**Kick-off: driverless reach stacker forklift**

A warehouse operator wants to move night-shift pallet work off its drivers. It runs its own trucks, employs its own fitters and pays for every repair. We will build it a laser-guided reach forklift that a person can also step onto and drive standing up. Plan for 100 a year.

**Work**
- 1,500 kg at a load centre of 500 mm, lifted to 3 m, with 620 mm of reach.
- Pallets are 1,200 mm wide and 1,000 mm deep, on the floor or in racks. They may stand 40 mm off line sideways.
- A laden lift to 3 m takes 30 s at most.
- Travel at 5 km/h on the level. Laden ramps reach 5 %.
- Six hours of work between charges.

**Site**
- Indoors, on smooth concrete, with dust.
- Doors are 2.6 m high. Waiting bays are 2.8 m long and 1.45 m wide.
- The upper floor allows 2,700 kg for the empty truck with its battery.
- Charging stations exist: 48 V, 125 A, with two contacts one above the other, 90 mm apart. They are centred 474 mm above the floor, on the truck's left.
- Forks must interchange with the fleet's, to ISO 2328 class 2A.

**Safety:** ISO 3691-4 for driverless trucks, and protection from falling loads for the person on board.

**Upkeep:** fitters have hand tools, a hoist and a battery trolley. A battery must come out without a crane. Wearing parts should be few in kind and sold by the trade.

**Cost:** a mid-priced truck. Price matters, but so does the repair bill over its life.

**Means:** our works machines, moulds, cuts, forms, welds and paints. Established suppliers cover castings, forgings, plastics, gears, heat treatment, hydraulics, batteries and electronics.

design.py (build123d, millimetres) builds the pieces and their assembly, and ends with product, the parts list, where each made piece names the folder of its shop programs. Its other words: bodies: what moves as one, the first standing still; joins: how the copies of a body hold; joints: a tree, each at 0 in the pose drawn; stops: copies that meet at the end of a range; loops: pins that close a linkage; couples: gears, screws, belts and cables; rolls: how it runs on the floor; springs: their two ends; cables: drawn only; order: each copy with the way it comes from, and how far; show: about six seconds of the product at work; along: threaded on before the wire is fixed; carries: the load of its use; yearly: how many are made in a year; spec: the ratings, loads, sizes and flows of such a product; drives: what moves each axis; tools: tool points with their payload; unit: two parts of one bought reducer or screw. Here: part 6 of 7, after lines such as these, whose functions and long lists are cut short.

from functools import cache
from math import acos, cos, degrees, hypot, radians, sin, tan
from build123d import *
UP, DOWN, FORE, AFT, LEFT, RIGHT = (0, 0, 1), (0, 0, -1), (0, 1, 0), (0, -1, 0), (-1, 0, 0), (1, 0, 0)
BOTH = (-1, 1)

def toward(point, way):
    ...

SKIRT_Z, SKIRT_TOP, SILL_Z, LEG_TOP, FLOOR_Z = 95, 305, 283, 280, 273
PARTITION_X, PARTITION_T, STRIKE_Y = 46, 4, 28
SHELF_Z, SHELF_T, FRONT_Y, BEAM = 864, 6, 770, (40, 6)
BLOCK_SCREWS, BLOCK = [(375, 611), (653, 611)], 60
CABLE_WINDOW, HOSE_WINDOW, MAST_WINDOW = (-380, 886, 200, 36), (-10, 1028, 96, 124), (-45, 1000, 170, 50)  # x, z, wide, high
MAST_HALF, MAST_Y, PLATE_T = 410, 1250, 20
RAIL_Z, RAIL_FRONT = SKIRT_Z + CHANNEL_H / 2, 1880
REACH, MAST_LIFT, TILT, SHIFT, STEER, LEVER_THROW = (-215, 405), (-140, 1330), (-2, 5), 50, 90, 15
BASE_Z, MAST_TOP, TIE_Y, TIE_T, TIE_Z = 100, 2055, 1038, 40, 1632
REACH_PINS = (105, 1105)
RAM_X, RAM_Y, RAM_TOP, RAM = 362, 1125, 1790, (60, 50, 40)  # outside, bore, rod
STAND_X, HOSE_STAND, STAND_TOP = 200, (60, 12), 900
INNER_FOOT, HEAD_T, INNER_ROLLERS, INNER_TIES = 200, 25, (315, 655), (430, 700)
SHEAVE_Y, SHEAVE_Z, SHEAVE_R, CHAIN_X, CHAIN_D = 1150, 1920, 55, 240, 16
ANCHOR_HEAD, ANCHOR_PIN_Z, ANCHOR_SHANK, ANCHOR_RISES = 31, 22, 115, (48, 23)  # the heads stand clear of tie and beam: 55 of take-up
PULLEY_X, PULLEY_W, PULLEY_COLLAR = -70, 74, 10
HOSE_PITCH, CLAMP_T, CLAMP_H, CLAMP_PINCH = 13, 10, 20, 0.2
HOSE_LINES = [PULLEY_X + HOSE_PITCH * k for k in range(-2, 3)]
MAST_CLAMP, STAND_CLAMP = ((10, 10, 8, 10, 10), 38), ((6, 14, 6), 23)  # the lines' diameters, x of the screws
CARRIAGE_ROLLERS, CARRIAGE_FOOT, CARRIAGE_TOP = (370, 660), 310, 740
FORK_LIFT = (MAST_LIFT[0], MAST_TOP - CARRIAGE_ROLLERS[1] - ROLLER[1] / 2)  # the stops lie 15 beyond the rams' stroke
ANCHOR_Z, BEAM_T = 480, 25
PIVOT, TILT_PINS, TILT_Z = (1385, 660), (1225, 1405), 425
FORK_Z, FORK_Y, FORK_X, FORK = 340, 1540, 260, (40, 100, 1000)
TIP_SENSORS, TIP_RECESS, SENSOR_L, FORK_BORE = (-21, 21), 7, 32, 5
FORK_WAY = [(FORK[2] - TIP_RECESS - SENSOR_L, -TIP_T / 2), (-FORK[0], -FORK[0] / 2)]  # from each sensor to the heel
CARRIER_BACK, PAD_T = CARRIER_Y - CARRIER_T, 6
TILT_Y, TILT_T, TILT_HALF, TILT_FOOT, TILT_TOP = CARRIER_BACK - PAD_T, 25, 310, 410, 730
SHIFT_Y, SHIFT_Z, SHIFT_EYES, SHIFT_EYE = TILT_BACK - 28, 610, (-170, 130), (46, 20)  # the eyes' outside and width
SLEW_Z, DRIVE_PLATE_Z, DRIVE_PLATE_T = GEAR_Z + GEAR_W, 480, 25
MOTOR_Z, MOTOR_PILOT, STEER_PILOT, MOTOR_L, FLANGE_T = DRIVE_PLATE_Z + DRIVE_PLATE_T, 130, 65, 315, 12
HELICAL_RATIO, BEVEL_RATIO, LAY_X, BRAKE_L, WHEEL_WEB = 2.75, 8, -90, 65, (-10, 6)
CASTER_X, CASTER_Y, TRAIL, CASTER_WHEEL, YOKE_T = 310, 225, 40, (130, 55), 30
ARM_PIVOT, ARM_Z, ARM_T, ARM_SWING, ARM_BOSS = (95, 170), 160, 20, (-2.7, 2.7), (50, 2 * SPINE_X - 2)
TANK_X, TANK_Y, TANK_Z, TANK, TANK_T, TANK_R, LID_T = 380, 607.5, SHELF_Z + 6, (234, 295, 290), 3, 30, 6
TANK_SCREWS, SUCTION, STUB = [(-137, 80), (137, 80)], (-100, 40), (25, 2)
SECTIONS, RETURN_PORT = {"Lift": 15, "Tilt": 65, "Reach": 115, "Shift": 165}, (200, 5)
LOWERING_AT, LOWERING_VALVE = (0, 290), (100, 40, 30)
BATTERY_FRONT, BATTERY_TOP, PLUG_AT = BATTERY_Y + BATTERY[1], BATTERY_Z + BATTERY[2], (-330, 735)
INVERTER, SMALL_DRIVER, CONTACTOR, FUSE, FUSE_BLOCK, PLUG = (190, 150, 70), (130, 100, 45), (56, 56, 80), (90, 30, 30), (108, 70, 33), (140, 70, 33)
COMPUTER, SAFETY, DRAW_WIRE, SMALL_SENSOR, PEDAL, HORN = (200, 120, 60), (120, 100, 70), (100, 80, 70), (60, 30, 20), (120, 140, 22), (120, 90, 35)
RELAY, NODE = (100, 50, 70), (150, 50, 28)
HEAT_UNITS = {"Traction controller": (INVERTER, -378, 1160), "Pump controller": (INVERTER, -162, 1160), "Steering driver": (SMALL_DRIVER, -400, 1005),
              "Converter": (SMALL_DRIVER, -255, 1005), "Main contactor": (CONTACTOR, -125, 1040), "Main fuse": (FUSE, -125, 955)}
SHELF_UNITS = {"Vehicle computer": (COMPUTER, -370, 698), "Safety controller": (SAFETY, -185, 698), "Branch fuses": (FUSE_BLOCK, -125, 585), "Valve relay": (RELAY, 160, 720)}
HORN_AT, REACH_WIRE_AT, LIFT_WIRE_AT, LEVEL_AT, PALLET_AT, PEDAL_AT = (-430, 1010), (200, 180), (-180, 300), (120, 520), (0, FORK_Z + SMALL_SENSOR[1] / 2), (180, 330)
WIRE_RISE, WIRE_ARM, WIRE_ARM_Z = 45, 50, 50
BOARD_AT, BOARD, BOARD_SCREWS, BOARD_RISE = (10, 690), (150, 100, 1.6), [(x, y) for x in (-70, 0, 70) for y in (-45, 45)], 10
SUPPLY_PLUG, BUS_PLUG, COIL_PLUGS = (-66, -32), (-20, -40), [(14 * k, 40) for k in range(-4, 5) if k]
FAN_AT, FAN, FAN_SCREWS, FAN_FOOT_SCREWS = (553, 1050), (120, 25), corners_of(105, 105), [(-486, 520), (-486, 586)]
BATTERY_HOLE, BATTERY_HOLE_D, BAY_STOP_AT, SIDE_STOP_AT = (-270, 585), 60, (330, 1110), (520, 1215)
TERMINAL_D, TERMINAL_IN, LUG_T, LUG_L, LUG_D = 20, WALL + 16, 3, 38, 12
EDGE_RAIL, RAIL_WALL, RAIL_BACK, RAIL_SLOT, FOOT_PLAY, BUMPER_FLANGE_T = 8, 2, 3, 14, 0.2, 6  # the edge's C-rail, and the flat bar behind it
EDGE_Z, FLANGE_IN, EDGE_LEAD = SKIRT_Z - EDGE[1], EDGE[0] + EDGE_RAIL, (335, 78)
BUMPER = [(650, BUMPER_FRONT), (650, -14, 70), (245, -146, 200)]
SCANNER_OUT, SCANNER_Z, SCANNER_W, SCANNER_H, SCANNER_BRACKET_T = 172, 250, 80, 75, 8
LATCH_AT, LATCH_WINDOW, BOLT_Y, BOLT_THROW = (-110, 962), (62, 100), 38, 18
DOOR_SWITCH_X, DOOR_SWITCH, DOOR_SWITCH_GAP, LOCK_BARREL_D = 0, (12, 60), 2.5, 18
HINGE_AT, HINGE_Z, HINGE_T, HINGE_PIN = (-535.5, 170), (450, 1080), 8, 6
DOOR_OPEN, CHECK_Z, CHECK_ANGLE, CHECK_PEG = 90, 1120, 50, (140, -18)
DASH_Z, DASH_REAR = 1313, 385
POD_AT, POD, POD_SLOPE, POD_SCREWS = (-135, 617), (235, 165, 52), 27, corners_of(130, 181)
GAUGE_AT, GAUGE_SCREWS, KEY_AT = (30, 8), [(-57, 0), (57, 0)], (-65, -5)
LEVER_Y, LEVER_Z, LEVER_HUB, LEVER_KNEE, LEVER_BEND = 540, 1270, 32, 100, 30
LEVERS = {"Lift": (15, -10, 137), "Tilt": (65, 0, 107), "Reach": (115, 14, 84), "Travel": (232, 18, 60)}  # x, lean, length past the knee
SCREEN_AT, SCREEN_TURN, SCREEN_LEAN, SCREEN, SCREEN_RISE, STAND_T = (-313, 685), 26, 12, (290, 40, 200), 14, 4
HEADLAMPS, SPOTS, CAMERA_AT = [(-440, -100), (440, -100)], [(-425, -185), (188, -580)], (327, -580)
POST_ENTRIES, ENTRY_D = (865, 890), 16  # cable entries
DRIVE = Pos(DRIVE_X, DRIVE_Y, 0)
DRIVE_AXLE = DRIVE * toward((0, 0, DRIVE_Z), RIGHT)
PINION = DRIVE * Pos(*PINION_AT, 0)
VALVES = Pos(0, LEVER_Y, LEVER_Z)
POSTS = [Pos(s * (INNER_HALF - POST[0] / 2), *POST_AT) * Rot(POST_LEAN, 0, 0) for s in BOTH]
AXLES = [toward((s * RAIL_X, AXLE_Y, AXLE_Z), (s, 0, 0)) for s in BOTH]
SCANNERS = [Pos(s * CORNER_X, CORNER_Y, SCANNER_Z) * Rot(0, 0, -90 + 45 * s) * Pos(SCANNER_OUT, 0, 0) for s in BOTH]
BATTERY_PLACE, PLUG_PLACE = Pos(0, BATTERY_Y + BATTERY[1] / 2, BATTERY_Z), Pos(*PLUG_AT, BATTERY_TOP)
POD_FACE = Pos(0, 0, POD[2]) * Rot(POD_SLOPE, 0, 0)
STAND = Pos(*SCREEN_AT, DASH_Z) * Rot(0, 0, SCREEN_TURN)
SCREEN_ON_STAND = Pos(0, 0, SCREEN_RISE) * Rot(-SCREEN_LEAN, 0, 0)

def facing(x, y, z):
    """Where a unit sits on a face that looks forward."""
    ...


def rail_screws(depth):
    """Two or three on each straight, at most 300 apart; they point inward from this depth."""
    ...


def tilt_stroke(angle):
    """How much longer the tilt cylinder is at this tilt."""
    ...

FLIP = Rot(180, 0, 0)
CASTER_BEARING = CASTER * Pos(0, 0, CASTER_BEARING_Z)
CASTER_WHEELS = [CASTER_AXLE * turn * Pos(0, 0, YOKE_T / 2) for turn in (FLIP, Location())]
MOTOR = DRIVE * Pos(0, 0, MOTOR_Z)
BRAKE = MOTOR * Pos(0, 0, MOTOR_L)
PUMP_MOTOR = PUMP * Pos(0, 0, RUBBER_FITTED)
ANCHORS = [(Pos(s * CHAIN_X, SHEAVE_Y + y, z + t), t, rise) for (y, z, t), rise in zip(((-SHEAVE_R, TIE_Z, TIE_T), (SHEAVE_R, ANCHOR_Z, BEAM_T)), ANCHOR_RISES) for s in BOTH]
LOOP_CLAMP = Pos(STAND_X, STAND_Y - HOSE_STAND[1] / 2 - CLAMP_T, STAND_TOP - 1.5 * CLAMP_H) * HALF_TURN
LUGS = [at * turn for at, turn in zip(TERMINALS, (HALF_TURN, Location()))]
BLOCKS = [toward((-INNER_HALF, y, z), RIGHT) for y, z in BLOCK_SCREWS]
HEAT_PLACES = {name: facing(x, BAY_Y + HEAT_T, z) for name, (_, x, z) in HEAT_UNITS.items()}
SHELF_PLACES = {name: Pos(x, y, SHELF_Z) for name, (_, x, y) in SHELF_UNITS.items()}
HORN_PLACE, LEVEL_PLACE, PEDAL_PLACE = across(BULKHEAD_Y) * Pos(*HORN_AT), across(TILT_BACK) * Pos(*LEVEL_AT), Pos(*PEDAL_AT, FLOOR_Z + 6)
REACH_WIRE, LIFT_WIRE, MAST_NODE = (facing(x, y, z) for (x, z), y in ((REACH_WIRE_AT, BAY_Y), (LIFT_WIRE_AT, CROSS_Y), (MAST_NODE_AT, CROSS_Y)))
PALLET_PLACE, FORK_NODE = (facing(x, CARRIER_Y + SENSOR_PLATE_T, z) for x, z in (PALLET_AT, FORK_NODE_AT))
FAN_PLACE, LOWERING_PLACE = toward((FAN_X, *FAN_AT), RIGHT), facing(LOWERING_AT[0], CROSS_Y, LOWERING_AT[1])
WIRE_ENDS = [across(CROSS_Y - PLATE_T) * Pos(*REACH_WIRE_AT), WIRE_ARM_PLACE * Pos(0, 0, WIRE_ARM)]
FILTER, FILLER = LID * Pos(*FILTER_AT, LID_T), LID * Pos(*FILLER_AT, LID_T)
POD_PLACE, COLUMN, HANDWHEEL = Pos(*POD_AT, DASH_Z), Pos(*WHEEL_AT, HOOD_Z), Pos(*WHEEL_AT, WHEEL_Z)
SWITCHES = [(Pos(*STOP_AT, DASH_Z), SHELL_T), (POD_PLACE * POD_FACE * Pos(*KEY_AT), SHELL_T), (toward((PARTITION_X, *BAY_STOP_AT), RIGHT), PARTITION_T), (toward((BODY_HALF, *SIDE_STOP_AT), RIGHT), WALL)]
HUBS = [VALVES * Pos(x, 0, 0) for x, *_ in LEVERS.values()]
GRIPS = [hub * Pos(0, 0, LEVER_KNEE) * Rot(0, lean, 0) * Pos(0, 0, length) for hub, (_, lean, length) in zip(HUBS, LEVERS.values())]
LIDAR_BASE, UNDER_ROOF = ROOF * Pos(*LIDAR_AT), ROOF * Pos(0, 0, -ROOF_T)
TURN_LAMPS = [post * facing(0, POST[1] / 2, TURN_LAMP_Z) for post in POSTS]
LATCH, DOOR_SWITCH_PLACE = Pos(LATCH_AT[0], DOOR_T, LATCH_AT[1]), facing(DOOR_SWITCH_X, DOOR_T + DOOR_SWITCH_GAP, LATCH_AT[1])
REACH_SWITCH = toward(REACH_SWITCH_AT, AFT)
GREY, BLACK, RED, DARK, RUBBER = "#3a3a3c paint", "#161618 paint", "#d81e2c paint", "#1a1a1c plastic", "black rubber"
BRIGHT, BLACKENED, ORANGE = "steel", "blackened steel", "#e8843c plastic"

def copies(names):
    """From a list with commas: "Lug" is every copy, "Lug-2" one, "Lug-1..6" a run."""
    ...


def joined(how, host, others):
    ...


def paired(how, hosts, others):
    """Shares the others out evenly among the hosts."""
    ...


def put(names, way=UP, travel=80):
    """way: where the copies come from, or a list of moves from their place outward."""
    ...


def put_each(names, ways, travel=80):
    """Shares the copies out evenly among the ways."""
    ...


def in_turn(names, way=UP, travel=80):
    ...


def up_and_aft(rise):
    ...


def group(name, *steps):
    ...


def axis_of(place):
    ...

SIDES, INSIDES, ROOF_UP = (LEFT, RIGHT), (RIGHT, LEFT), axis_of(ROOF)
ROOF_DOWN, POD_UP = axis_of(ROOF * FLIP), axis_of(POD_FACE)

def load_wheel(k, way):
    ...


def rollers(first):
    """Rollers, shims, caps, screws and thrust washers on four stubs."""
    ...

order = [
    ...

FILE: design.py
    *put("Spring guide", DOWN, 200), *put("Edge bar", AFT, 120), *put("Hood frame", UP, 160), *put("Check peg", DOWN), *put("Console ledge, Screen bracket"),
    *put_each("Scanner bracket", [(-1, -1, 0), (1, -1, 0)]), *put("Grommet-1..2, Cable grommet, Hose grommet", AFT, 20), *put_each("Grommet-3..4", SIDES, 20), *put("Battery grommet", UP, 20),

    # Caster, reach cylinder, wheels and bumper
    *group("caster fork", put("Caster stem"), put("Caster yoke", DOWN), put("Caster axle", RIGHT, 120), put("Caster race-1, Caster wheel-1", LEFT), put("Caster race-2, Caster wheel-2", RIGHT),
           put_each("Caster washer", SIDES), put_each("Caster axle screw", SIDES)),
    *group("caster", put("Caster arm"), put("Arm boss", LEFT), in_turn("Spring pot, Pot floor", DOWN), put_each("Arm bush", (AFT, FORE)), in_turn("Bump stop nut, Bump stop screw", DOWN, 110), put("Caster housing", DOWN, 100), put("Arm housing screw"),
           put("Bearing inner ring-6, Bearing outer ring-6", DOWN, 110), put("Inner spacer-3, Outer spacer-3", DOWN, 110), put("Bearing inner ring-5, Bearing outer ring-5", DOWN, 110),
           put("@caster fork", DOWN, 100), in_turn("Axle washer-3, Axle screw-3, Caster spring")),
    # A jack holds the arm up against its springs until the droop block is on; they go in at their fitted length here
    *put("@caster", DOWN, 200), *put("Long pin-1", AFT, 115), *in_turn("Pin washer-1, Arm pin screw", FORE, 30), *put("Droop block", DOWN), *put("Droop screw", RIGHT),
    *put("Reach barrel, Reach rod", FORE, 1850), *put("Long pin-2", LEFT, 130), *in_turn("Pin washer-2, Reach pin screw-1", RIGHT, 30),
    *load_wheel(1, LEFT), *load_wheel(2, RIGHT),
    *group("bumper", put("Bumper carrier"), in_turn("Bumper flange, Bumper rail", DOWN), put_each("Rail screw", [axis_of(at) for at in rail_screws(0)], 20),
           [{"put": copies("Bumper edge"), "along": "Bumper rail-1"}]),
    *put("@bumper", DOWN, 120), *put("Bumper screw, Bumper tip screw", DOWN),

    # Drive unit and pump, through the door's opening
    *group("drive wheel", put("Drive wheel hub"), put("Drive tyre", RIGHT, 130)),
    *group("drive unit", put("Gearbox housing, Gearbox input, Gearbox layshaft, Gearbox output"), put("@drive wheel", RIGHT, 200), put("Wheel screw", RIGHT), put("Ring gear"),
           put("Slewing inner ring, Slewing outer ring"), in_turn("Ring screw, Drive plate, Slewing screw", UP, 100)),
    *put("@drive unit", up_and_aft(320)), *put("Drive plate screw"),
    *put("Traction stator, Traction rotor", up_and_aft(85)), *put("Motor screw", up_and_aft(440)), *put("Brake magnet, Brake disc", UP, 100),
    *put("Brake screw", UP, 100), *in_turn("Motor encoder, Encoder screw", UP, 40), *put("Pump bracket", AFT, 600), *put("Pump bracket screw", AFT, 460), *put("Rubber ring-1..4"),
    *group("pump", put("Pump motor"), in_turn("Gear pump, Pump screw", DOWN)), *put("@pump", [(0, 0, 116), (0, -200, 0), (0, 0, -140), (0, -300, 0)]),
    *in_turn("Pump sleeve, Rubber ring-5..8, Pump washer, Pump motor screw", up_and_aft(380)),
    *group("steering drive", put("Steering motor, Steering output"), in_turn("Steering pinion, Pinion washer, Pinion screw", DOWN)),
    *put("@steering drive", up_and_aft(130)), *put("Steering screw", up_and_aft(350)), *in_turn("Horn, Horn screw", AFT, 480),

    # Charging plate, electrics and oil supply
    *put("Mount block-1", [(20, 0, 0), (0, -620, 0)]), *put("Mount block-2", FORE, 300), *put("Block screw", LEFT), *in_turn("Charge contactor, Contactor screw", RIGHT, 20),
    *group("charger", put("Charging insulator"), in_turn("Charging strip, Strip screw", LEFT)), *in_turn("@charger, Insulator washer, Insulator screw, Terminal screw", LEFT),
    *in_turn("Terminal post, Cable lug, Terminal washer, Terminal nut", RIGHT),
    *group("power board", put("Heat plate"), put(", ".join(HEAT_UNITS), FORE), put("Heat unit screw", FORE, 120)),
    *put("@power board", [(0, 30, 0), (0, 0, -40), (0, 400, 0)]), *put("Heat plate screw", FORE, 120),
    *group("fan", put("Fan bracket"), in_turn("Fan, Fan screw", RIGHT)), *put("@fan", [(0, 0, 10), (30, 80, 0), (0, 260, 0)]),
    *put(", ".join(SHELF_UNITS) + ", Board spacer"), *put("Shelf unit screw", [(0, 0, 100), (0, 340, 0)]), *in_turn("Valve board, Board screw", UP, 40),
    *put("Valve bank, Lever hub", UP, 260), *put("Valve screw", FORE), *put("Travel control, Travel hub", UP, 120), *put("Travel control screw", FORE),
    *put("Stop button", RIGHT), *put("Switch nut-3", [(-50, 0, 0), (0, -400, 0)]), *put("Switch nut-4", [(-50, 0, 0), (0, 0, 150)]),
    *group("tank", put("Tank shell"), put("Tank foot", DOWN), put("Tank end", RIGHT), in_turn("Tank port end, Suction stub", LEFT), put("Tank lid")),
    *put("@tank", FORE, 400), *put("Tank screw", UP, 30), *put("Drain plug", [(0, 0, -60), (0, 400, 0)]), *put("Return filter, Filler cap", UP, 340), *put("Oil screw"),
    *in_turn("Reach encoder, Reach wire screw", FORE), *put("Reach switch", FORE), *put_each("Reach switch nut", (AFT, FORE), 45),

    # Battery
    *group("battery", put("Battery tray"), put("Battery lock", FORE), in_turn("Battery, Battery plug, Battery plug screw"), put("Battery screw", FORE)), *put("@battery", FORE, 420), *put("Battery lock screw"),
    *in_turn("Front cover, Cover grommet, Front cover screw", FORE),

    # Mast, built aside
    *group("tilt frame", put("Tilt plate"), put("Pivot lug, Tilt lug, Shift lug", AFT), put("Tilt rib", AFT), put_each("Pivot bush-1..2", INSIDES, 30), put_each("Pivot bush-3..4", SIDES, 30),
           in_turn("Slide shoe, Shoe screw"), in_turn("Slide pad-1..4, Pad screw-1..8", FORE), in_turn("Slide pad-5..6, Pad screw-9..12", AFT), in_turn("Level sensor, Level sensor screw", AFT)),
    *group("carrier", put("Carrier plate"), put_each("Carrier lip", (DOWN, UP)), put("Shift hook", AFT), put("Carrier eye"), in_turn("Sensor plate, Fork node, Fork node screw, Pallet switch, Pallet switch screw", FORE),
           put("@tilt frame", [(0, 0, -60), (0, -120, 0)]), put("Shift keeper", DOWN), put("Keeper screw", FORE), put("Shift clevis", AFT, 100), put("Shift clevis screw", FORE),
           put("Shift barrel, Shift rod", AFT), put("Shift pin", [(0, 0, 54), (0, -60, 0)]), in_turn("Pin washer-8..9, Shift pin screw", DOWN, 20)),
    *group("lift carriage", put("Anchor beam"), put_each("Roller plate", SIDES), put("Carriage foot", DOWN), put("Carriage top, Tilt anchor", FORE, 150), put_each("Roller stub-9..12", SIDES), rollers(9),
           put_each("Pivot bush-5..6", SIDES, 30), in_turn("Mast clamp-3, Mast clamp-4, Hose clamp washer-3..4, Hose clamp screw-3..4", AFT),
           in_turn("Anchor top nut-3..4, Chain anchor-3..4", UP, 130), in_turn("Anchor nut-3..4, Anchor lock nut-3..4", DOWN, 70), put("Tilt barrel, Tilt rod", FORE, 200), put("Clevis pin-2", LEFT, 90),
           in_turn("Pin washer-4, Tilt pin screw-1", RIGHT, 30)),
    *group("inner mast", put("Mast head"), put("Inner upright", FORE), put("Carriage stop"), put("Inner tie, Sheave bracket", AFT, 120), in_turn("Wire arm, Wire end screw-2", AFT),
           put_each("Roller stub-5..8", SIDES), put_each("Sheave stub", INSIDES),
           put("Pulley stub", LEFT), rollers(5), put("Sheave race-1, Chain sheave-1", RIGHT, 50), put("Sheave race-2, Chain sheave-2", LEFT, 50), put_each("Sheave cap-1..2", INSIDES, 30),
           put_each("Thrust screw-13..14", INSIDES, 40), in_turn("Hose pulley, Sheave cap-3, Thrust screw-15", LEFT, 90), put("@lift carriage", DOWN, 620)),
    *group("mast", put("Mast base"), put("Outer upright, Mast cross plate, Reach lug"), put_each("Reach side plate", SIDES), put("Left mast tie, Right mast tie", AFT, 320), in_turn("Mast stay, Top tie"),
           put_each("Mast gusset", SIDES), put("Hose guard", AFT), put("Hose stand"), put_each("Roller stub-1..4", SIDES), rollers(1), in_turn("Push nut, Push screw", FORE, 50),
           in_turn("Stand clamp-1, Stand clamp-2, Hose clamp washer-5..6, Hose clamp screw-5..6", AFT), in_turn("Mast clamp-1, Mast clamp-2, Hose clamp washer-1..2, Hose clamp screw-1..2", FORE), put("Ram collar, Anchor top nut-1..2"),
           put("Ram barrel-1, Ram rod-1", UP, 2000), put("Ram barrel-2, Ram rod-2", UP, 2000), put("Ram collar screw", UP, 40),
           put("Ram foot screw", DOWN), put("Chain anchor-1..2", UP, 130), in_turn("Anchor nut-1..2, Anchor lock nut-1..2", DOWN, 60), put("Lift encoder, Lowering valve, Mast node", FORE),
           put("Lift wire screw, Lowering valve screw, Mast node screw", FORE), put("Wire end screw-1", AFT), put("@inner mast", UP, 1950), put("Ram head screw, Mast cap"), put("Mast cap screw"), in_turn("Load sensor, Load sensor screw", FORE)),
    *put("@mast", FORE, 1260), *put("Clevis pin-1", LEFT, 90), *in_turn("Pin washer-3, Reach pin screw-2", RIGHT, 30), *put_each("Reach stop", INSIDES), *put("Reach stop screw"),
    *put("@carrier", FORE, 600), *put_each("Pivot pin", SIDES, 75), *put_each("Pin washer-6..7", INSIDES, 30), *put_each("Pivot pin screw", INSIDES, 30),
    *put("Clevis pin-3", LEFT, 85), *in_turn("Pin washer-5, Tilt pin screw-2", RIGHT, 30),
    *put_each("Fork", SIDES, 420), *put("Fork lock screw"), *put("Tip sensor", FORE),
    *group("backrest", put("Backrest frame"), in_turn("Backrest bar, Backrest slat", FORE)), *put("@backrest", UP, 260), *put_each("Backrest screw", SIDES),

    # Console, guard, standing bay, scanners and door
    *group("pod", put("Instrument pod"), put("Gauge, Key switch", POD_UP), put("Gauge screw", POD_UP), put("Switch nut-2, Gauge nut", axis_of(POD_FACE * FLIP))),
    *group("console", put("Dashboard"), put("@pod"), put("Lever gate, Rivet nut, Stalk stop"), put("Console screw, Switch nut-1", DOWN)),
    *in_turn("Dashboard spacer, @console, Dashboard washer, Dashboard screw, Writing desk, Desk screw, Screen stand, Stand screw"), *put("Touch screen", axis_of(STAND * SCREEN_ON_STAND), 170),
    *put("Screen screw", axis_of(STAND * SCREEN_ON_STAND * facing(0, 0, 0)), 30), *put("Lift lever, Tilt lever, Reach lever, Travel lever", UP, 100),
    *put_each("Lever grip, Slim grip", [axis_of(at) for at in GRIPS], 40),
    *put("Steering sensor, Steering shaft"), *put("Column screw, Hood spacer"), *in_turn("Hood, Hood washer, Hood screw, Handwheel, Handwheel washer, Handwheel screw, Spinner knob", UP, 150),
    *group("lidar", put("Lidar base"), put("Lidar"), in_turn("Lidar washer, Lidar screw", DOWN)),
    *group("guard", put("Roof plate"), put("Roof rim", AFT, 400), put("Roof bar, Guard post", DOWN), put("Post foot", DOWN), put_each("Guard gusset", SIDES),
           put("Headlamp, Blue spot, Dome camera", ROOF_DOWN), in_turn("Lamp washer, Lamp screw", ROOF_UP), put("Roof bush", ROOF_DOWN), put("Post bush", axis_of(POSTS[0] * toward((0, 0, 0), AFT)), 15),
           in_turn("@lidar, Lidar base washer, Lidar base screw", ROOF_UP),
           in_turn("Turn lamp, Turn lamp screw", axis_of(TURN_LAMPS[0]))),
    *put("@guard", UP, 620), *put_each("Post screw", SIDES),
    put("Floor plate", up_and_aft(30))[0] | {"turn": {"at": [PARTITION_X + 1, 0, FLOOR_Z + 6], "axis": AFT, "angle": 35}},
    *put("Floor screw", [(0, 0, 40), (-40, 0, 0), (0, -500, 0)]), *put("Pedal"), *put("Pedal screw, Floor mat"), *put("Back pad", LEFT),
    *put("Grab handle", LEFT), *put("Handle screw", RIGHT),
    *in_turn("Safety scanner", DOWN, 15), *put("Scanner screw", UP, 30), *put_each("Scanner guard", [(-1, -1, 0), (1, -1, 0)], 120),
    *put_each("Guard screw", [axis_of(at * toward((0, 0, 0), (0, s, 0))) for at in SCANNERS for s in BOTH], 20),
    *put("Door switch", AFT), *put_each("Door switch nut", (AFT, FORE), 45),
    *group("door", put("Door"), put("Door lug", RIGHT), put("Door check", (1, 1, 0)), put("Door grille, Latch case, Latch bolt", FORE)), *put("@door", [(0, 0, 40), (0, -50, 0), (-30, -30, 0), (0, -200, 0)]),
]

# ---------------------------------------------------------------- bodies, joins and joints

LEVER_UNITS = {name: (hub, "Valve bank-1" if name in SECTIONS else "Travel control-1") for name, hub in zip(LEVERS, copies("Lever hub, Travel hub"))}
BODIES = {
    "chassis": "Centre plate",
    "swivel": "Slewing inner ring, Ring gear, Ring screw, Gearbox housing",
    "drive wheel": "Gearbox output, Drive wheel hub, Drive tyre, Wheel screw",
    "layshaft": "Gearbox layshaft",
    "traction rotor": "Traction rotor, Gearbox input, Brake disc",
    "steering pinion": "Steering output, Steering pinion, Pinion washer, Pinion screw",
    "left wheel": "Load wheel hub-1, Load tyre-1, Hub cap-1, Hub cap screw-1..6, Bearing outer ring-1..2, Outer spacer-1",
    "right wheel": "Load wheel hub-2, Load tyre-2, Hub cap-2, Hub cap screw-7..12, Bearing outer ring-3..4, Outer spacer-2",
    "caster arm": "Caster arm, Arm boss, Arm bush, Spring pot, Pot floor, Caster housing, Arm housing screw, Bump stop screw, Bump stop nut, Bearing outer ring-5..6, Outer spacer-3",
    "caster fork": "Caster stem, Caster yoke, Caster axle, Caster race, Caster washer, Caster axle screw, Bearing inner ring-5..6, Inner spacer-3, Axle washer-3, Axle screw-3",
    "left caster wheel": "Caster wheel-1",
    "right caster wheel": "Caster wheel-2",
    "outer mast": "Mast base, Reach side plate, Mast cross plate, Push screw, Push nut, Mast node, Mast node screw, Reach lug, Outer upright, Left mast tie, Right mast tie, Top tie, Mast stay, Mast gusset, Hose guard, "
                  "Mast cap, Mast cap screw, Load sensor, Load sensor screw, Lift encoder, Lift wire screw, Wire end screw-1, Lowering valve, Lowering valve screw, Ram barrel, Ram foot screw, Roller stub-1..4, Mast roller-1..4, "
                  "Thrust shim-1..4, Thrust cap-1..4, Thrust washer-1..4, Thrust screw-1..4, Reach rod, Clevis pin-1, Pin washer-3, Reach pin screw-2, Chain anchor-1..2, Anchor nut-1..2, Anchor lock nut-1..2, "
                  "Anchor top nut-1..2, Ram collar, Ram collar screw, Hose stand, Stand clamp, Mast clamp-1..2, Hose clamp washer-1..2, Hose clamp screw-1..2, Hose clamp washer-5..6, Hose clamp screw-5..6",
    "inner mast": "Inner upright, Carriage stop, Inner tie, Mast head, Sheave bracket, Sheave stub, Sheave race, Pulley stub, Ram rod, Ram head screw, Roller stub-5..8, Mast roller-5..8, "
                  "Thrust shim-5..8, Thrust cap-5..8, Thrust washer-5..8, Thrust screw-5..8, Sheave cap, Thrust screw-13..15, Wire arm, Wire end screw-2",
    "left sheave": "Chain sheave-1",
    "right sheave": "Chain sheave-2",
    "hose pulley": "Hose pulley",
    "lift carriage": "Roller plate, Carriage foot, Anchor beam, Carriage top, Tilt anchor, Roller stub-9..12, Mast roller-9..12, Thrust shim-9..12, Thrust cap-9..12, Thrust washer-9..12, Thrust screw-9..12, "
                     "Chain anchor-3..4, Anchor nut-3..4, Anchor lock nut-3..4, Anchor top nut-3..4, Clevis pin-2, Pin washer-4, Tilt pin screw-1, Pivot bush-5..6, Mast clamp-3..4, Hose clamp washer-3..4, Hose clamp screw-3..4",
    "tilt barrel": "Tilt barrel",
    "tilt rod": "Tilt rod",
    "tilt frame": "Tilt plate, Pivot lug, Pivot bush-1..4, Tilt lug, Tilt rib, Slide shoe, Shoe screw, Slide pad, Pad screw, Level sensor, Level sensor screw, Shift barrel, Shift lug, "
                  "Clevis pin-3, Pin washer-5..8, Tilt pin screw-2, Pivot pin, Pivot pin screw, Shift pin-1, Shift pin screw-1",
    "carrier": "Carrier plate, Carrier lip, Shift hook, Carrier eye, Shift keeper, Keeper screw, Shift rod, Shift clevis, Shift clevis screw, Pallet switch, Pallet switch screw, Fork, Fork lock screw, "
               "Sensor plate, Fork node, Fork node screw, Shift pin-2, Pin washer-9, Shift pin screw-2, Tip sensor, Backrest frame, Backrest bar, Backrest slat, Backrest screw",
    "handwheel": "Handwheel, Handwheel washer, Handwheel screw, Spinner knob, Steering shaft",
    "door": "Door, Door lug, Door check, Door grille, Latch case",
    "latch bolt": "Latch bolt",
    **{f"{name.lower()} lever": f"{hub}, {name} lever, {grip}" for (name, (hub, _)), grip in zip(LEVER_UNITS.items(), copies("Lever grip, Slim grip"))},
}

joins = [
    *joined("weld", "Centre plate", "Left panel, Right panel, Drive spine, Spine, Left rail, Right rail, Left leg, Right leg, Battery deck, Shelf, Console ledge, Partition, Hood frame, Drive bracket, Lug-8..9"),
    *joined("weld", "Left panel", "Rear skirt, Left leg, Battery deck, Shelf, Front beam, Hood frame, Hinge lug, Scanner bracket-1, Lug-3..4, Post block-1..2"),
    *joined("weld", "Right panel", "Rear skirt, Right leg, Battery deck, Shelf, Front beam, Edge bar, Spring seat, Scanner bracket-2, Lug-5..6, Post block-3..4"),
    *joined("weld", "Drive spine", "Drive bracket-2"), *joined("weld", "Bracket tie", "Drive bracket-1, Left panel"),
    *joined("weld", "Rear skirt", "Drive spine, Spine, Lug-1..2, Lug-7"), *joined("weld", "Spine", "Caster lug, Partition"), *joined("weld", "Spring seat", "Spring guide"),
    *joined("weld", "Left rail", "Stub axle-1, Leg sole-1, Left leg, Bottom tie"), *joined("weld", "Right rail", "Stub axle-2, Leg sole-2, Right leg, Bottom tie"),
    *paired("weld", "Left leg, Right leg", "Leg nose"), *paired("weld", "Left leg, Right leg", "Leg sole"), *paired("weld", "Leg nose", "Leg cheek"),
    *joined("weld", "Front beam", "Screen bracket"), *joined("weld", "Hood frame", "Check peg"), *paired("weld", "Hinge lug", "Hinge pin"), *joined("weld", "Bumper carrier", "Bumper flange"),
    *joined("glue", "Centre plate", "Grommet-1..2, Cable grommet, Hose grommet"), *paired("glue", "Drive spine, Spine", "Grommet-3..4"), *joined("glue", "Shelf", "Battery grommet"), *joined("glue", "Front cover", "Cover grommet"),
    *joined("glue", "Right panel", "Back pad"), *joined("rests", "Floor plate", "Floor mat"), *joined("crimp", "Dashboard", "Rivet nut"),
    *joined("weld", "Battery deck", "Battery guide, Battery runner, Switch lug"), *paired("weld", "Left rail, Right rail", "Battery runner"), *joined("weld", "Battery tray", "Battery lock"),
    *joined("weld", "Tank shell", "Tank foot, Tank end, Tank port end, Tank lid"), *joined("weld", "Tank port end", "Suction stub"),
    *joined("weld", "Roof plate", "Roof rim, Roof bar, Guard post, Guard gusset"), *paired("weld", "Guard post", "Post foot"), *paired("weld", "Guard post", "Guard gusset"),
    *joined("glue", "Roof plate", "Roof bush"), *paired("glue", "Guard post", "Post bush"), *joined("weld", "Roof rim", "Guard gusset"), *joined("weld", "Door", "Door lug, Door check, Door grille, Latch case"),
    *paired("press", "Load wheel hub", "Load tyre"), *joined("press", "Drive wheel hub", "Drive tyre"), *paired("press", "Load wheel hub, Caster housing", "Bearing outer ring"),
    *joined("weld", "Caster arm", "Arm boss, Spring pot"), *paired("weld", "Spring pot", "Pot floor"), *joined("press", "Arm boss", "Arm bush"), *joined("weld", "Caster stem", "Caster yoke"),
    *joined("weld", "Mast base", "Reach side plate, Mast cross plate, Reach lug, Outer upright"), *paired("weld", "Outer upright", "Reach side plate"),
    *joined("weld", "Mast cross plate", "Reach side plate, Hose stand"), *paired("weld", "Left mast tie, Right mast tie", "Outer upright"), *paired("weld", "Left mast tie, Right mast tie", "Mast stay"),
    *joined("weld", "Top tie", "Mast stay, Mast gusset"),
    *paired("weld", "Outer upright", "Mast gusset"), *joined("weld", "Outer upright-1", "Hose guard"),
    *paired("weld", "Reach side plate, Inner upright, Roller plate", "Roller stub"), *paired("weld", "Sheave bracket", "Sheave stub, Pulley stub"),
    *joined("weld", "Mast head", "Inner upright, Sheave bracket"), *joined("weld", "Inner upright-1", "Inner tie, Sheave bracket-1"), *joined("weld", "Inner upright-2", "Inner tie, Sheave bracket-2"),
    *paired("weld", "Inner upright", "Carriage stop"), *joined("weld", "Roller plate-1", "Carriage foot, Anchor beam, Carriage top"), *joined("weld", "Roller plate-2", "Carriage foot, Anchor beam, Carriage top"),
    *joined("weld", "Carriage foot", "Tilt anchor"), *joined("weld", "Tilt plate", "Pivot lug, Tilt lug, Tilt rib, Shift lug"), *joined("weld", "Tilt rib", "Tilt lug"),
    *paired("press", "Pivot lug, Roller plate", "Pivot bush"), *paired("glue", "Thrust cap", "Thrust washer"),
    *joined("weld", "Carrier plate", "Carrier lip, Shift hook"), *joined("weld", "Shift hook", "Carrier eye"), *joined("weld", "Backrest frame", "Backrest bar, Backrest slat"), *joined("weld", "Backrest bar", "Backrest slat"),
]


def joint(name, kind, on, moves, at, axis, travel=None, **more):
    point = list(at.position) if isinstance(at, Location) else list(at)
    return {"name": name, "type": kind, "on": on, "moves": moves, "at": point, "axis": list(axis), **({"range": list(travel)} if travel else {}), **more}

joints = [
    joint("steer", "hinge", "chassis", "swivel", DRIVE * Pos(0, 0, SLEW_Z + 22), UP, (-STEER, STEER)),
    joint("steering pinion", "hinge", "chassis", "steering pinion", PINION * Pos(0, 0, MOTOR_Z), UP),
    joint("traction", "hinge", "swivel", "drive wheel", DRIVE_AXLE, LEFT),
    joint("layshaft", "hinge", "swivel", "layshaft", DRIVE * Pos(LAY_X, 0, 300), UP),
    joint("traction rotor", "hinge", "swivel", "traction rotor", MOTOR, UP),
    *(joint(name, "hinge", "chassis", name, at * Pos(0, 0, 55), LEFT) for name, at in zip(("left wheel", "right wheel"), AXLES)),
    joint("caster arm", "hinge", "chassis", "caster arm", (ARM_PIVOT[0], CASTER_Y, ARM_PIVOT[1]), AFT, ARM_SWING),  # it drops below the level floor only over a dip
    joint("caster swivel", "hinge", "caster arm", "caster fork", CASTER_BEARING, UP),
    *(joint(name, "hinge", "caster fork", name, at * Pos(0, 0, 28), LEFT) for name, at in zip(("left caster wheel", "right caster wheel"), CASTER_WHEELS)),
    joint("reach", "slide", "chassis", "outer mast", (0, REACH_PINS[1], RAIL_Z), FORE, REACH),
    joint("lift", "slide", "outer mast", "inner mast", (0, MAST_Y, INNER_ROLLERS[1]), UP, MAST_LIFT),
    joint("fork lift", "slide", "inner mast", "lift carriage", (0, MAST_Y, CARRIAGE_ROLLERS[1]), UP, FORK_LIFT),
    *(joint(name, "hinge", "inner mast", name, (s * CHAIN_X, SHEAVE_Y, SHEAVE_Z), RIGHT) for name, s in zip(("left sheave", "right sheave"), BOTH)),
    joint("hose pulley", "hinge", "inner mast", "hose pulley", (PULLEY_X, SHEAVE_Y, SHEAVE_Z), RIGHT),
    joint("tilt", "hinge", "lift carriage", "tilt frame", (0, *PIVOT), RIGHT, TILT),
    joint("tilt barrel", "hinge", "lift carriage", "tilt barrel", (0, TILT_PINS[0], TILT_Z), RIGHT, (-2, 6)),
    joint("tilt rod", "slide", "tilt barrel", "tilt rod", (0, TILT_PINS[1], TILT_Z), FORE, [tilt_stroke(angle) for angle in TILT]),
    joint("shift", "slide", "tilt frame", "carrier", (0, TILT_Y, SHIFT_Z), RIGHT, (-SHIFT, SHIFT)),
    joint("handwheel", "hinge", "chassis", "handwheel", HANDWHEEL, UP, holds_by=copies("Steering sensor, Steering shaft")),
    *(joint(f"{name.lower()} lever", "hinge", "chassis", f"{name.lower()} lever", at, LEFT, (-LEVER_THROW, LEVER_THROW), holds_by=[housing, hub])
      for (name, (hub, housing)), at in zip(LEVER_UNITS.items(), HUBS)),
    joint("door", "hinge", "chassis", "door", (*HINGE_AT, HINGE_Z[0]), DOWN, (0, DOOR_OPEN), lifts_off=True, after={"latch": BOLT_THROW}),
    joint("latch", "slide", "door", "latch bolt", (LATCH_AT[0], BOLT_Y, LATCH_AT[1]), LEFT, (0, BOLT_THROW), holds_by=copies("Latch case, Latch bolt")),
]
stops = [
    ("reach", REACH, "Reach rod, Reach barrel"), ("lift", MAST_LIFT, "Ram rod-1, Ram barrel-1"), ("shift", (-SHIFT, SHIFT), "Shift rod, Shift barrel"),
    ("caster arm", ARM_SWING[:1], "Caster arm, Droop block"), ("caster arm", ARM_SWING[1:], "Bump stop screw, Spring seat"), ("latch", (0, BOLT_THROW), "Latch bolt, Latch case"),
    ("fork lift", FORK_LIFT[1:], "Mast roller-10, Carriage stop-1"), ("door", (0,), "Door, Partition"), ("door", (DOOR_OPEN,), "Door check, Check peg"),
    *((f"{name.lower()} lever", (-LEVER_THROW, LEVER_THROW), ", ".join(unit)) for name, unit in LEVER_UNITS.items()),
]

# ---------------------------------------------------------------- chains, hoses and cables


def run(d, finish, *route, radius=None):
    """route: corners, each on the body last named; they are rounded to three diameters."""
    body, corners, through = "chassis", [], []
    for item in route:
        if isinstance(item, str):
            body = item
        else:
            corners.append((body, item.position if isinstance(item, Location) else Vector(item)))
    ways = [(b - a).normalized() for (_, a), (_, b) in zip(corners, corners[1:])]
    for (body, point), before, after in zip(corners, ways[:1] + ways, ways + ways[-1:]):
        lead = (radius or 3.05 * d) * tan(radians(before.get_angle(after) / 2))
        for spot, way in ((point - before * lead, before), (point + after * lead, after)):
            if not through or (spot - Vector(through[-1][1])).length > 1:
                through.append([body, [round(c, 2) for c in spot], [round(c, 4) for c in way]])
    return {"d": d, "finish": finish, "through": through}


def lead(*route, d=6):
    return run(d, RUBBER, *route)


def plus(*route, d=12):
    return run(d, "red rubber", *route)


def hose(*route, d=10):
    return run(d, RUBBER, *route)


def socket(unit, k, rise):
    """Down into the k-th socket on top of a unit on the shelf."""
    size, x, y = SHELF_UNITS[unit]
    columns = int(size[0] - 50) // 14
    u, v = x - 7 * (columns - 1) + 14 * (k % columns), y - 40 + 24 * (k // columns)
    return [(u, v, rise), (u, v, SHELF_Z + size[2])]


def computer(k, rise=965):
    return socket("Vehicle computer", k, rise)


def safety(k, rise=975):
    return socket("Safety controller", k, rise)


def relay(k, rise):
    """Down onto the valve relay's output, supply or coil terminal."""
    return [SHELF_PLACES["Valve relay"] * Pos(20 * k - 20, 0, z) for z in (rise - SHELF_Z, RELAY[2])]


def heat_terminal(unit, u, v, height, out):
    """Onto a stud or plug of a unit on the heat plate."""
    return [HEAT_PLACES[unit] * Pos(u, v, height + out), HEAT_PLACES[unit] * Pos(u, v, height)]


def stud(unit, k, out=46):
    return heat_terminal(f"{unit} controller", 30 * k, 45, INVERTER[2] + 12, out)


def inverter_plug(unit, k, out=30):
    return heat_terminal(f"{unit} controller", 12 * k, -45, INVERTER[2] + 16, out)


def driver_plug(unit, k, out=35):
    return heat_terminal(unit, 15 * k, 39, SMALL_DRIVER[2] + 10, out)


def board_terminal(u, v, rise):
    return [(BOARD_AT[0] + u, BOARD_AT[1] + v, rise), (BOARD_AT[0] + u, BOARD_AT[1] + v, SHELF_Z + BOARD_RISE + BOARD[2] + 12)]


def window(x, z=CABLE_WINDOW[1], rear=415):
    """Forward through the cable window."""
    return [(x, rear, z), (x, 545, z)]


def skirt_lane(k, x):
    """Up the left panel from the skirt, through the window and over the shelf."""
    return [(-528 + 6 * (k % 3), 428 - 8 * (k // 3), 235), (-528 + 6 * (k % 3), 428 - 8 * (k // 3), 877), *window(x, 877), (x, 610, 975)]


def spine_lane(k):
    """From under the standing bay to the left."""
    return [(100, 368 + 7 * k, 235), (-70, 368 + 7 * k, 235), (-110, 428, 235 - 7 * k), (-480, 428, 235 - 7 * k)]


def beam_lane(x, y, z, unit):
    """Round the oil tank's hatch, along the front beam, and down into a socket."""
    foot = unit[-1]
    return [(x, y, z), (foot[0], y, z), *unit]


def post_lane(side_index, k, top):
    """Down the inside of a guard post from the height top, out by the notch in its foot, and across to the computer."""
    u, v = 6 * (k % 2) - 3, 6 * k - 9
    entry, notch = (POSTS[side_index] * Pos(u, v, z) for z in (top, -20))
    _, y, z = notch.position
    if side_index:
        return [entry, notch, (460 + 6 * k, y, z), *beam_lane(460 + 6 * k, 738 + 6 * k, 1240, computer(24 + k, 1100))]
    return [entry, notch, (-470, y, z), *computer(20 + k, 1050)]


def roof_lead(side_index, k, *start):
    """From a unit under the roof into a post."""
    height = POST_ENTRIES[k // 2]
    return lead(*start, POSTS[side_index] * Pos(6 * (k % 2) - 3, -85, height), *post_lane(side_index, k, height), d=5)


def mast_line(d, x, start, *end, z=1000):
    """Out of the front cover, down in a loop, up through the clamp on the mast tie, over the pulley and through the clamp on the anchor beam."""
    rear, front = SHEAVE_Y - SHEAVE_R, SHEAVE_Y + SHEAVE_R
    head = run(d, RUBBER, *start, (x, 735, z), (x, 812, z), (x, 812, z - 180))["through"]
    over = run(d, RUBBER, "outer mast", (x, rear, TIE_Z - 20), (x, rear, TIE_Z + TIE_T), "inner mast", (x, rear, SHEAVE_Z + SHEAVE_R), (x, front, SHEAVE_Z + SHEAVE_R),
               "lift carriage", (x, front, ANCHOR_Z + BEAM_T + 20), radius=SHEAVE_R)["through"]
    return {"d": d, "finish": RUBBER, "through": head + over + run(d, RUBBER, "lift carriage", (x, front, ANCHOR_Z + BEAM_T), *end)["through"]}


def base_line(k, start, front, *end):
    """Out of the front cover, down in a loop that hangs clear above the cross plate, up through the clamp on the hose stand, and down in front of it."""
    d, x, (_, y, _) = STAND_CLAMP[0][k + 1], STAND_X + HOSE_PITCH * k, LOOP_CLAMP.position
    out, low, top = 5 - 17 * k, 700, STAND_TOP + 3.1 * d
    head = run(d, RUBBER, *start, (out, 715, 1000), (out, y + REACH[0], 1000), (out, y + REACH[0], low))["through"]
    return {"d": d, "finish": RUBBER, "through": head + run(d, RUBBER, "outer mast", (x, y, low), (x, y, top), (x, front, top), (x, front, Location(end[0]).position.Z), *end)["through"]}


def valve_port(name, s, z):
    x = SECTIONS[name]
    return [(x, LEVER_Y + 22 * s, LEVER_Z - 144), (x, LEVER_Y + 22 * s, z)]


def pump_phase(k, x, y, z, v):
    """Aft through the hose window as far as y, across, and down onto the motor's k-th terminal."""
    terminal = (PUMP_MOTOR * Pos(28 - 26 * k, v, 292)).position
    return lead(*stud("Pump", 2 - k, 42 + 15 * k)[::-1], (x, 586 + 15 * k, z), (x, y, z), (terminal.X, terminal.Y, z), terminal, d=12)


def battery_lead(k, y):
    """From the plug, round a loop on the battery's top, and up to the shelf's hole at y: 1,200 long, where the drawn-out battery needs 900."""
    pole, out = (PLUG_PLACE * Pos(14 - PLUG[0] / 2, 17 * BOTH[k], 18)).position, 19 * k
    loop = [(-436 - out, pole.Y), (-436 - out, 497 - out), (60 + out, 497 - out), (60 + out, 600 + out), (BATTERY_HOLE[0], y)]
    return [pole, *((u, v, pole.Z) for u, v in loop)]


def node_socket(node, u, height, out):
    """Up into a socket in a node's lower side."""
    return [node * Pos(u, NODE[1] / 2 + v, height) for v in (out, 0)]


def fork_lead(s, i):
    """From the fork node, behind the heel, and through the fork's bore to a tip sensor."""
    x, (below, start) = s * FORK_X + s * TIP_SENSORS[i], node_socket(FORK_NODE, s * 56, 7 + 6 * i, 38)
    sensor, heel = (Vector(x, FORK_Y + u, FORK_Z + v) for u, v in FORK_WAY)
    behind, inside = heel + (heel - sensor).normalized() * (12 + 8 * i), s * (FORK_X - FORK[1] / 2 - 12 - 6 * i)
    return lead("carrier", start, below, (inside, *tuple(below.position)[1:]), (inside, behind.Y, behind.Z), behind, sensor, d=3)


def shift_loop(u):
    """Down behind the tilt plate in a bow that follows the side shift, under the carrier's lip, and up to the fork node's socket at u."""
    below, end = node_socket(FORK_NODE, u, 20, 50)
    z = below.position.Z
    return ["carrier", (1.4 * u, 1370, z - 25), (u, CARRIER_BACK, z), below, end]


CHARGE_SWITCH, BRANCHES, FUSE_STUD = BLOCKS[0] * Pos(0, 0, BLOCK), SHELF_PLACES["Branch fuses"], FUSE[2] + 10
LUG_ENDS = [[at * Pos(LUG_L + u, 0, LUG_D / 2 - 0.5) for u in (0, run_out)] for at, run_out in zip(LUGS, (45, 50))]
SUCTION_PORT, PRESSURE_PORT = (PUMP_MOTOR * Pos(s * 20, -58, -75) for s in (1, -1))

# Supply rails
#   48 V, 500 A: battery, plug, main fuse and main contactor, by 70 mm2 leads to the traction and pump controllers; each has its own 250 A fuse, and together they draw 370 A at rated power.
#   48 V branches, from behind the main fuse, each through its own fuse: charge contactor and strips 160 A (35 mm2, insulated for 90 C), steering driver 50 A (16 mm2), converter 20 A (6 mm2).
#     The strips are dead until the computer closes the charge contactor at the dock.
#   24 V, 20 A: converter, to the computer, the safety controller and, through the valve relay (10 A, 1.5 mm2), the valve board.
# Drivers and inputs, each with its own cable below
#   Traction controller: three phases, encoder, travel lever. Pump controller: three phases, encoder, and the lever sensors that start the pump. Steering driver: motor with its encoder.
#   Valve board: eight coils of 1.2 A, four at a time at most: 5 A through the valve relay, whose coil takes 0.1 A from the safety controller.
#   Safety controller, in: three stop buttons, pedal, bumper edge, door switch, reach switch, two scanners, key switch, the valve relay's feedback, the second channels of the traction and steering encoders.
#     Out: main contactor, torque-off of all three drivers, brake, valve relay, and the holding valve, without which the forks can't come down.
#   Computer: CAN to all drivers, the battery and both nodes; lidar, camera, screen, gauge, steering sensor, reach encoder, lamps, horn, fan.
#   Mast node: lift encoder, lift pressure, two load sensors. Fork node: level and shift sensors, pallet switch, four tip sensors. Each node has 24 V and CAN by its own lead from the computer.
cables = [
    # Lift chains
    *(run(CHAIN_D, BLACKENED, "outer mast", tie * Pos(0, 0, tie_rise + ANCHOR_HEAD), "inner mast", *((s * CHAIN_X, SHEAVE_Y + k * SHEAVE_R, SHEAVE_Z + SHEAVE_R) for k in BOTH),
          "lift carriage", beam * Pos(0, 0, beam_rise + ANCHOR_HEAD), radius=SHEAVE_R) for s, (tie, _, tie_rise), (beam, _, beam_rise) in zip(BOTH, ANCHORS, ANCHORS[2:])),

    # Draw wires of the reach and lift encoders; the lift's is 250 to 1,720 out
    run(1, BRIGHT, REACH_WIRE * Pos(0, 0, DRAW_WIRE[2] + 15), "outer mast", WIRE_ENDS[0] * Pos(0, 0, 6)),
    run(1, BRIGHT, "outer mast", LIFT_WIRE * Pos(0, -DRAW_WIRE[1] / 2 - 15, WIRE_RISE), "inner mast", Pos(0, 0, -5) * WIRE_ENDS[1] * Pos(0, 0, 5)),

    # Hoses: suction, pressure, return, reach, lift, tilt and side shift. The rams are single-acting: the lift section's other port is plugged.
    hose((200, TANK_Y + SUCTION[0], TANK_Z + SUCTION[1]), (100, TANK_Y + SUCTION[0], TANK_Z + SUCTION[1]), (0, 535, 990), (0, 185, 990), (0, 185, 780), SUCTION_PORT * Pos(0, -82, 0), SUCTION_PORT, d=25),
    hose(PRESSURE_PORT, PRESSURE_PORT * Pos(0, -55, 0), (-25, 212, 740), (-25, 212, 1045), (-20, LEVER_Y, 1045), (-20, LEVER_Y, LEVER_Z - 144), d=16),
    hose(*((RETURN_PORT[0], y, FILTER.position.Z + 20) for y in (LEVER_Y + RETURN_PORT[1], FILTER.position.Y)), FILTER * Pos(-60, 0, 20), d=22),
    hose(*valve_port("Reach", -1, 1070), (29, 518, 1070), (29, 400, 1070), (29, 400, 262), (0, 170, 262), (0, 170, RAIL_Z + 37.5)),
    hose(*valve_port("Reach", 1, 1081), (17, 545, 1081), (17, 400, 1081), (17, 400, 330), (0, 400, 245), (0, 805, 245), (0, 805, RAIL_Z + 37.5)),
    base_line(0, valve_port("Lift", 1, 1000), 1135, *(LOWERING_PLACE * Pos(20, 0, z) for z in (75, LOWERING_VALVE[2]))),
    *(hose("outer mast", *(LOWERING_PLACE * Pos(s * 25, v, 16) for v in (LOWERING_VALVE[1] / 2, 65)),
           *((s * (RAM_X - x), RAM_Y, z) for x, z in ((90, 225), (60, 145), (RAM[0] / 2, 145))), d=14) for s in BOTH),
    *(mast_line(10, x, [*valve_port("Tilt", s, 1060 + 8 * s), (x + 30, 690, 1060)], (x, SHEAVE_Y + SHEAVE_R, TILT_Z), (x, y, TILT_Z), "tilt barrel", (-47.5, y, TILT_Z))
      for x, s, y in zip(HOSE_LINES[:2], BOTH, (1340, 1275))),
    *(mast_line(10, x, [*valve_port("Shift", s, 1040 + 8 * s), (x + 60, 690, 1035)], (x, SHEAVE_Y + SHEAVE_R, 447), (x - 18, 1295, 447), (x - 18, 1295, 530),
                "tilt frame", (port, 1350, SHIFT_Z), (port, SHIFT_Y - 25, SHIFT_Z)) for x, s, port in zip(HOSE_LINES[3:], BOTH, (-115, 10))),

    # 48 V
    *(core(*(PLUG_PLACE * Pos(PLUG[0] / 2 + u, 17 * s, 18) for u in (40, -14)), d=16) for core, s in ((plus, -1), (lead, 1))),
    plus(*battery_lead(0, 574), (BATTERY_HOLE[0], 574, HEAT_UNITS["Main fuse"][2]), *heat_terminal("Main fuse", -22, 0, FUSE_STUD, 72), d=16),
    plus(*heat_terminal("Main fuse", 22, 0, FUSE_STUD, 49)[::-1], HEAT_PLACES["Main contactor"] * Pos(0, 22, CONTACTOR[2] + 8), d=16),
    plus(*heat_terminal("Main contactor", 0, -16, CONTACTOR[2] + 12, 86)[::-1], *stud("Pump", -2, 96), d=16),
    plus(HEAT_PLACES["Pump controller"] * Pos(-69, 45, 79), HEAT_PLACES["Traction controller"] * Pos(69, 45, 79), d=16),
    lead(*battery_lead(1, 596), (BATTERY_HOLE[0], 596, 1010), *stud("Pump", -1, 52), d=16),
    lead(*(HEAT_PLACES[f"{unit} controller"] * Pos(u, v, 79) for unit, u, v in (("Pump", -30, 36), ("Pump", -30, -15), ("Traction", 30, -15), ("Traction", 30, 36))), d=16),
    *(lead(*stud("Traction", k - 2)[::-1], (-438 + 30 * k, 590, CABLE_WINDOW[1]), (-438 + 30 * k, 400, CABLE_WINDOW[1]),
           *(MOTOR * Rot(0, 0, 140) * Pos(105, 25 - 25 * k, z) for z in (CABLE_WINDOW[1] - MOTOR_Z, MOTOR_L - 12)), d=12) for k in range(3)),
    pump_phase(0, -47, 455, 1005, 89), pump_phase(1, 1, 415, 1020, 90), pump_phase(2, -24, 398, 1006, 73),
    plus(*(HEAT_PLACES["Main fuse"] * Pos(22, v, FUSE_STUD - 4) for v in (6, 75)), BRANCHES * Pos(22, -FUSE_BLOCK[1] / 2, 16)),
    plus(*(BRANCHES * Pos(-25, -10, z) for z in (FUSE_BLOCK[2], 66)), (-215, 552, 930), (-320, 552, 930), *driver_plug("Steering driver", 2), d=10),
    lead(*(HEAT_PLACES["Traction controller"] * Pos(30, v, 77) for v in (54, 110)), *driver_plug("Steering driver", 0), d=10),
    lead(*driver_plug("Steering driver", 1)[::-1], *window(-362)[::-1], (-200, 380, 960), *(PINION * Pos(0, 0, z) for z in (960, MOTOR_Z + 300)), d=10),
    plus(*(BRANCHES * Pos(u, -20, 16) for u in (-40, -100)), *driver_plug("Converter", 2, 36), d=8),
    lead(*(HEAT_PLACES["Pump controller"] * Pos(-30, v, 77) for v in (54, 110)), *driver_plug("Converter", 1), d=8),
    plus(*LUG_ENDS[1], (-340, 419, 519), *(CHARGE_SWITCH * Pos(0, -16, z) for z in (135, CONTACTOR[2] + 12))),
    plus(*(CHARGE_SWITCH * Pos(0, 16, z) for z in (CONTACTOR[2] + 12, 175)), (-292, 405, 700), (-292, 405, CABLE_WINDOW[1]), (-292, 502, CABLE_WINDOW[1]),
         *(BRANCHES * Pos(-25, v, CABLE_WINDOW[1] - SHELF_Z) for v in (-83, -FUSE_BLOCK[1] / 2))),
    lead(*LUG_ENDS[0], (-505, 585, 810), (-289, 585, 810), (-289, 585, 1060), *stud("Traction", 1), d=12),

    # 24 V, CAN and the stop circuit
    lead(*driver_plug("Converter", -2, 25)[::-1], (-300, 560, 1030), *computer(9, 1030)), lead(*driver_plug("Converter", -1, 25)[::-1], (-240, 560, 1000), (-230, 630, 1000), *safety(0, 1000)),
    lead(*(PLUG_PLACE * Pos(-20, v, z) for v, z in ((0, PLUG[2]), (0, 60), (-55, 60))), *((x, y, BATTERY_TOP + 4) for x, y in ((-280, 680), (140, 680), (140, 640), (-200, 640))),
         (-251, 589, 810), (-251, 589, 985), (-262, 635, 990), *computer(7, 990)),
    lead(*driver_plug("Converter", 0, 25)[::-1], (-225, 610, 985), (100, 625, 975), *relay(1, 975)), lead(*relay(0, 960)[::-1], *board_terminal(*SUPPLY_PLUG, 960)),
    lead(*safety(3)[::-1], (-140, 635, 965), (180, 635, 955), *relay(2, 960)),
    lead(*computer(19, 990)[::-1], *board_terminal(*BUS_PLUG, 990)), lead(*computer(29, 980)[::-1], *safety(4, 980)),
    lead(*inverter_plug("Traction", 0)[::-1], *computer(4, 1205)), lead(*inverter_plug("Traction", 2)[::-1], *inverter_plug("Pump", -2)), lead(*driver_plug("Steering driver", -1)[::-1], *computer(1)),
    lead(*safety(2, 1040)[::-1], *(HEAT_PLACES["Main contactor"] * Pos(u, 0, 55) for u in (-45, -14))),
    *(lead(*(VALVES * Pos(x, y, z) for y in (97, 150 - 12 * i)), *board_terminal(*COIL_PLUGS[2 * k + i], 1090), d=5) for k, x in enumerate(SECTIONS.values()) for i, z in enumerate((-50, -103))),
    lead(*(VALVES * Pos(x, 35, -45) for x in (SECTIONS["Lift"] - 52, -75)), *inverter_plug("Pump", 1, 50)),
    lead(*(HUBS[3] * Pos(0, y, -35) for y in (30, 70)), (190, 612, 1252), (-300, 612, 1252), *inverter_plug("Traction", 1, 64)),
    lead(*safety(12, 1150)[::-1], *inverter_plug("Traction", -2, 90)), lead(*safety(13, 1205)[::-1], *inverter_plug("Pump", 0, 70)), lead(*safety(15, 1060)[::-1], (-430, 625, 1060), *driver_plug("Steering driver", -2, 55)),
    lead(*safety(16, 1020)[::-1], (-455, 618, 1020), (-455, 618, CABLE_WINDOW[1]), (-455, 380, CABLE_WINDOW[1]), *(BRAKE * Pos(u, 0, 40) for u in (-150, -76))),
    lead(*safety(17, 1040)[::-1], (-335, 622, 1040), (-335, 622, 895), (-335, 380, 895), *(BRAKE * Pos(0, v, BRAKE_L + 17) for v in (70, 25))),
    lead(*safety(18, 1050)[::-1], (-347, 632, 1050), (-347, 632, 895), (-347, 395, 895), (-300, 340, 940), (-150, 200, 940), *(PINION * Pos(0, v, MOTOR_Z + 285) for v in (80, 38))),
    lead(*inverter_plug("Traction", -1, 70)[::-1], (-423, 618, CABLE_WINDOW[1]), (-423, 400, CABLE_WINDOW[1]), *(BRAKE * Pos(0, 0, z) for z in (140, BRAKE_L + 30))),
    lead(*inverter_plug("Pump", 2)[::-1], (-52, 578, 1205), (-52, 578, 1060), (-52, 420, 1060), *(PUMP_MOTOR * Pos(0, 0, z) for z in (402, 290))),
    lead(*(SWITCHES[0][0] * Pos(0, 0, z) for z in (-37, -85)), (445, 560, 1228), *beam_lane(445, 742, 1228, safety(7, 1120))),
    lead(*(SWITCHES[1][0] * Pos(x, 0, -32) for x in (8, 35)), (*POD_AT, DASH_Z + 10), (*POD_AT, 1262), *safety(6, 1230), d=3),
    lead(*(SWITCHES[2][0] * Pos(0, 0, z) for z in (-44, -70)), (-10, 400, 1078), (-10, 495, 1078), (-45, 700, 1100), *safety(11, 1100)),
    lead(*(SWITCHES[3][0] * Pos(0, 0, z) for z in (-44, -109)), *beam_lane(436, 752, 1218, safety(10, 1120))),
    lead(*(SCANNERS[0] * Pos(u, 0, -35) for u in (-SCANNER_W / 2, -120)), (-520, 200, 235), *skirt_lane(0, -350), *safety(1)),
    lead(*(SCANNERS[1] * Pos(u, 0, -35) for u in (-SCANNER_W / 2, -104)), (440, 66, 235), (150, 66, 235), (150, 368, 235), *spine_lane(0), *skirt_lane(1, -340), *safety(5)),
    lead(*(DOOR_SWITCH_PLACE * Pos(0, 0, DOOR_SWITCH[1] + z) for z in (0, 30)), (10, 150, 1040), (2, 480, 1040), (-3, 590, 1045), (-60, 670, 1065), *safety(14, 1065), d=5),
    lead(*(REACH_SWITCH * Pos(0, 0, DOOR_SWITCH[1] + z) for z in (0, 30)), (-12, 480, 253), (-12, 415, 253), (-25, 387, 243), (-75, 387, 243), (-110, 428, 243), (-480, 428, 243),
         *skirt_lane(5, -300), *(SHELF_PLACES["Safety controller"] * Pos(-42, 0, z) for z in (111, SAFETY[2])), d=5),
    lead(PEDAL_PLACE, (*PEDAL_AT, 235), *spine_lane(1), *skirt_lane(2, -330), *safety(8)),
    lead((FLANGE_IN - RAIL_BACK - FOOT_PLAY - BUMPER[0][0], *EDGE_LEAD), (-475, *EDGE_LEAD), (-475, EDGE_LEAD[0], 150), (-528, 420, 190), *skirt_lane(3, -320), *safety(9)),

    # Sensors, console and lamps
    lead(*(REACH_WIRE * Pos(u, 0, 30) for u in (-36, -120)), (10, 480, 255), (10, 420, 255), (-10, 382, 235), *spine_lane(2)[1:], *skirt_lane(4, -310), *computer(8)),
    lead(HORN_PLACE * Pos(0, -45, 10), HORN_PLACE * Pos(0, -70, 10), *window(-470, 895, 410), (-465, 610, 965), *computer(0)),
    lead(*(CHARGE_SWITCH * Pos(14 + u, 0, 55) for u in (0, 60)), (-393, 380, 800), *window(-393, 895, 380), (-393, 610, 965), *computer(3)),
    lead(*(FAN_PLACE * Pos(0, 0, z) for z in (FAN[1], FAN[1] + 25)), *computer(10, FAN_AT[1]), d=4),
    lead(*(COLUMN * Pos(0, 0, z) for z in (-45, -102)), (-30, 400, 1078), (-30, 495, 1078), (-60, 700, 1130), *computer(18, 1130)),
    lead(*(POD_PLACE * POD_FACE * Pos(*GAUGE_AT, z) for z in (-22, -32)), (POD_AT[0] + 5, POD_AT[1], DASH_Z + 10), (POD_AT[0] + 5, POD_AT[1], 1275), *computer(17, 1275), d=4),
    lead(*(STAND * SCREEN_ON_STAND * Pos(-75, y, 45) for y in (SCREEN[1], SCREEN[1] + 25)), (SCREEN_AT[0] - 90, SCREEN_AT[1] + 35, DASH_Z + 15), *computer(32, 1100)),
    *(roof_lead(k, 0, *(UNDER_ROOF * Pos(x + BOTH[k] * 25, y + v, -122) for v in (-32, -58))) for k, (x, y) in enumerate(HEADLAMPS)),
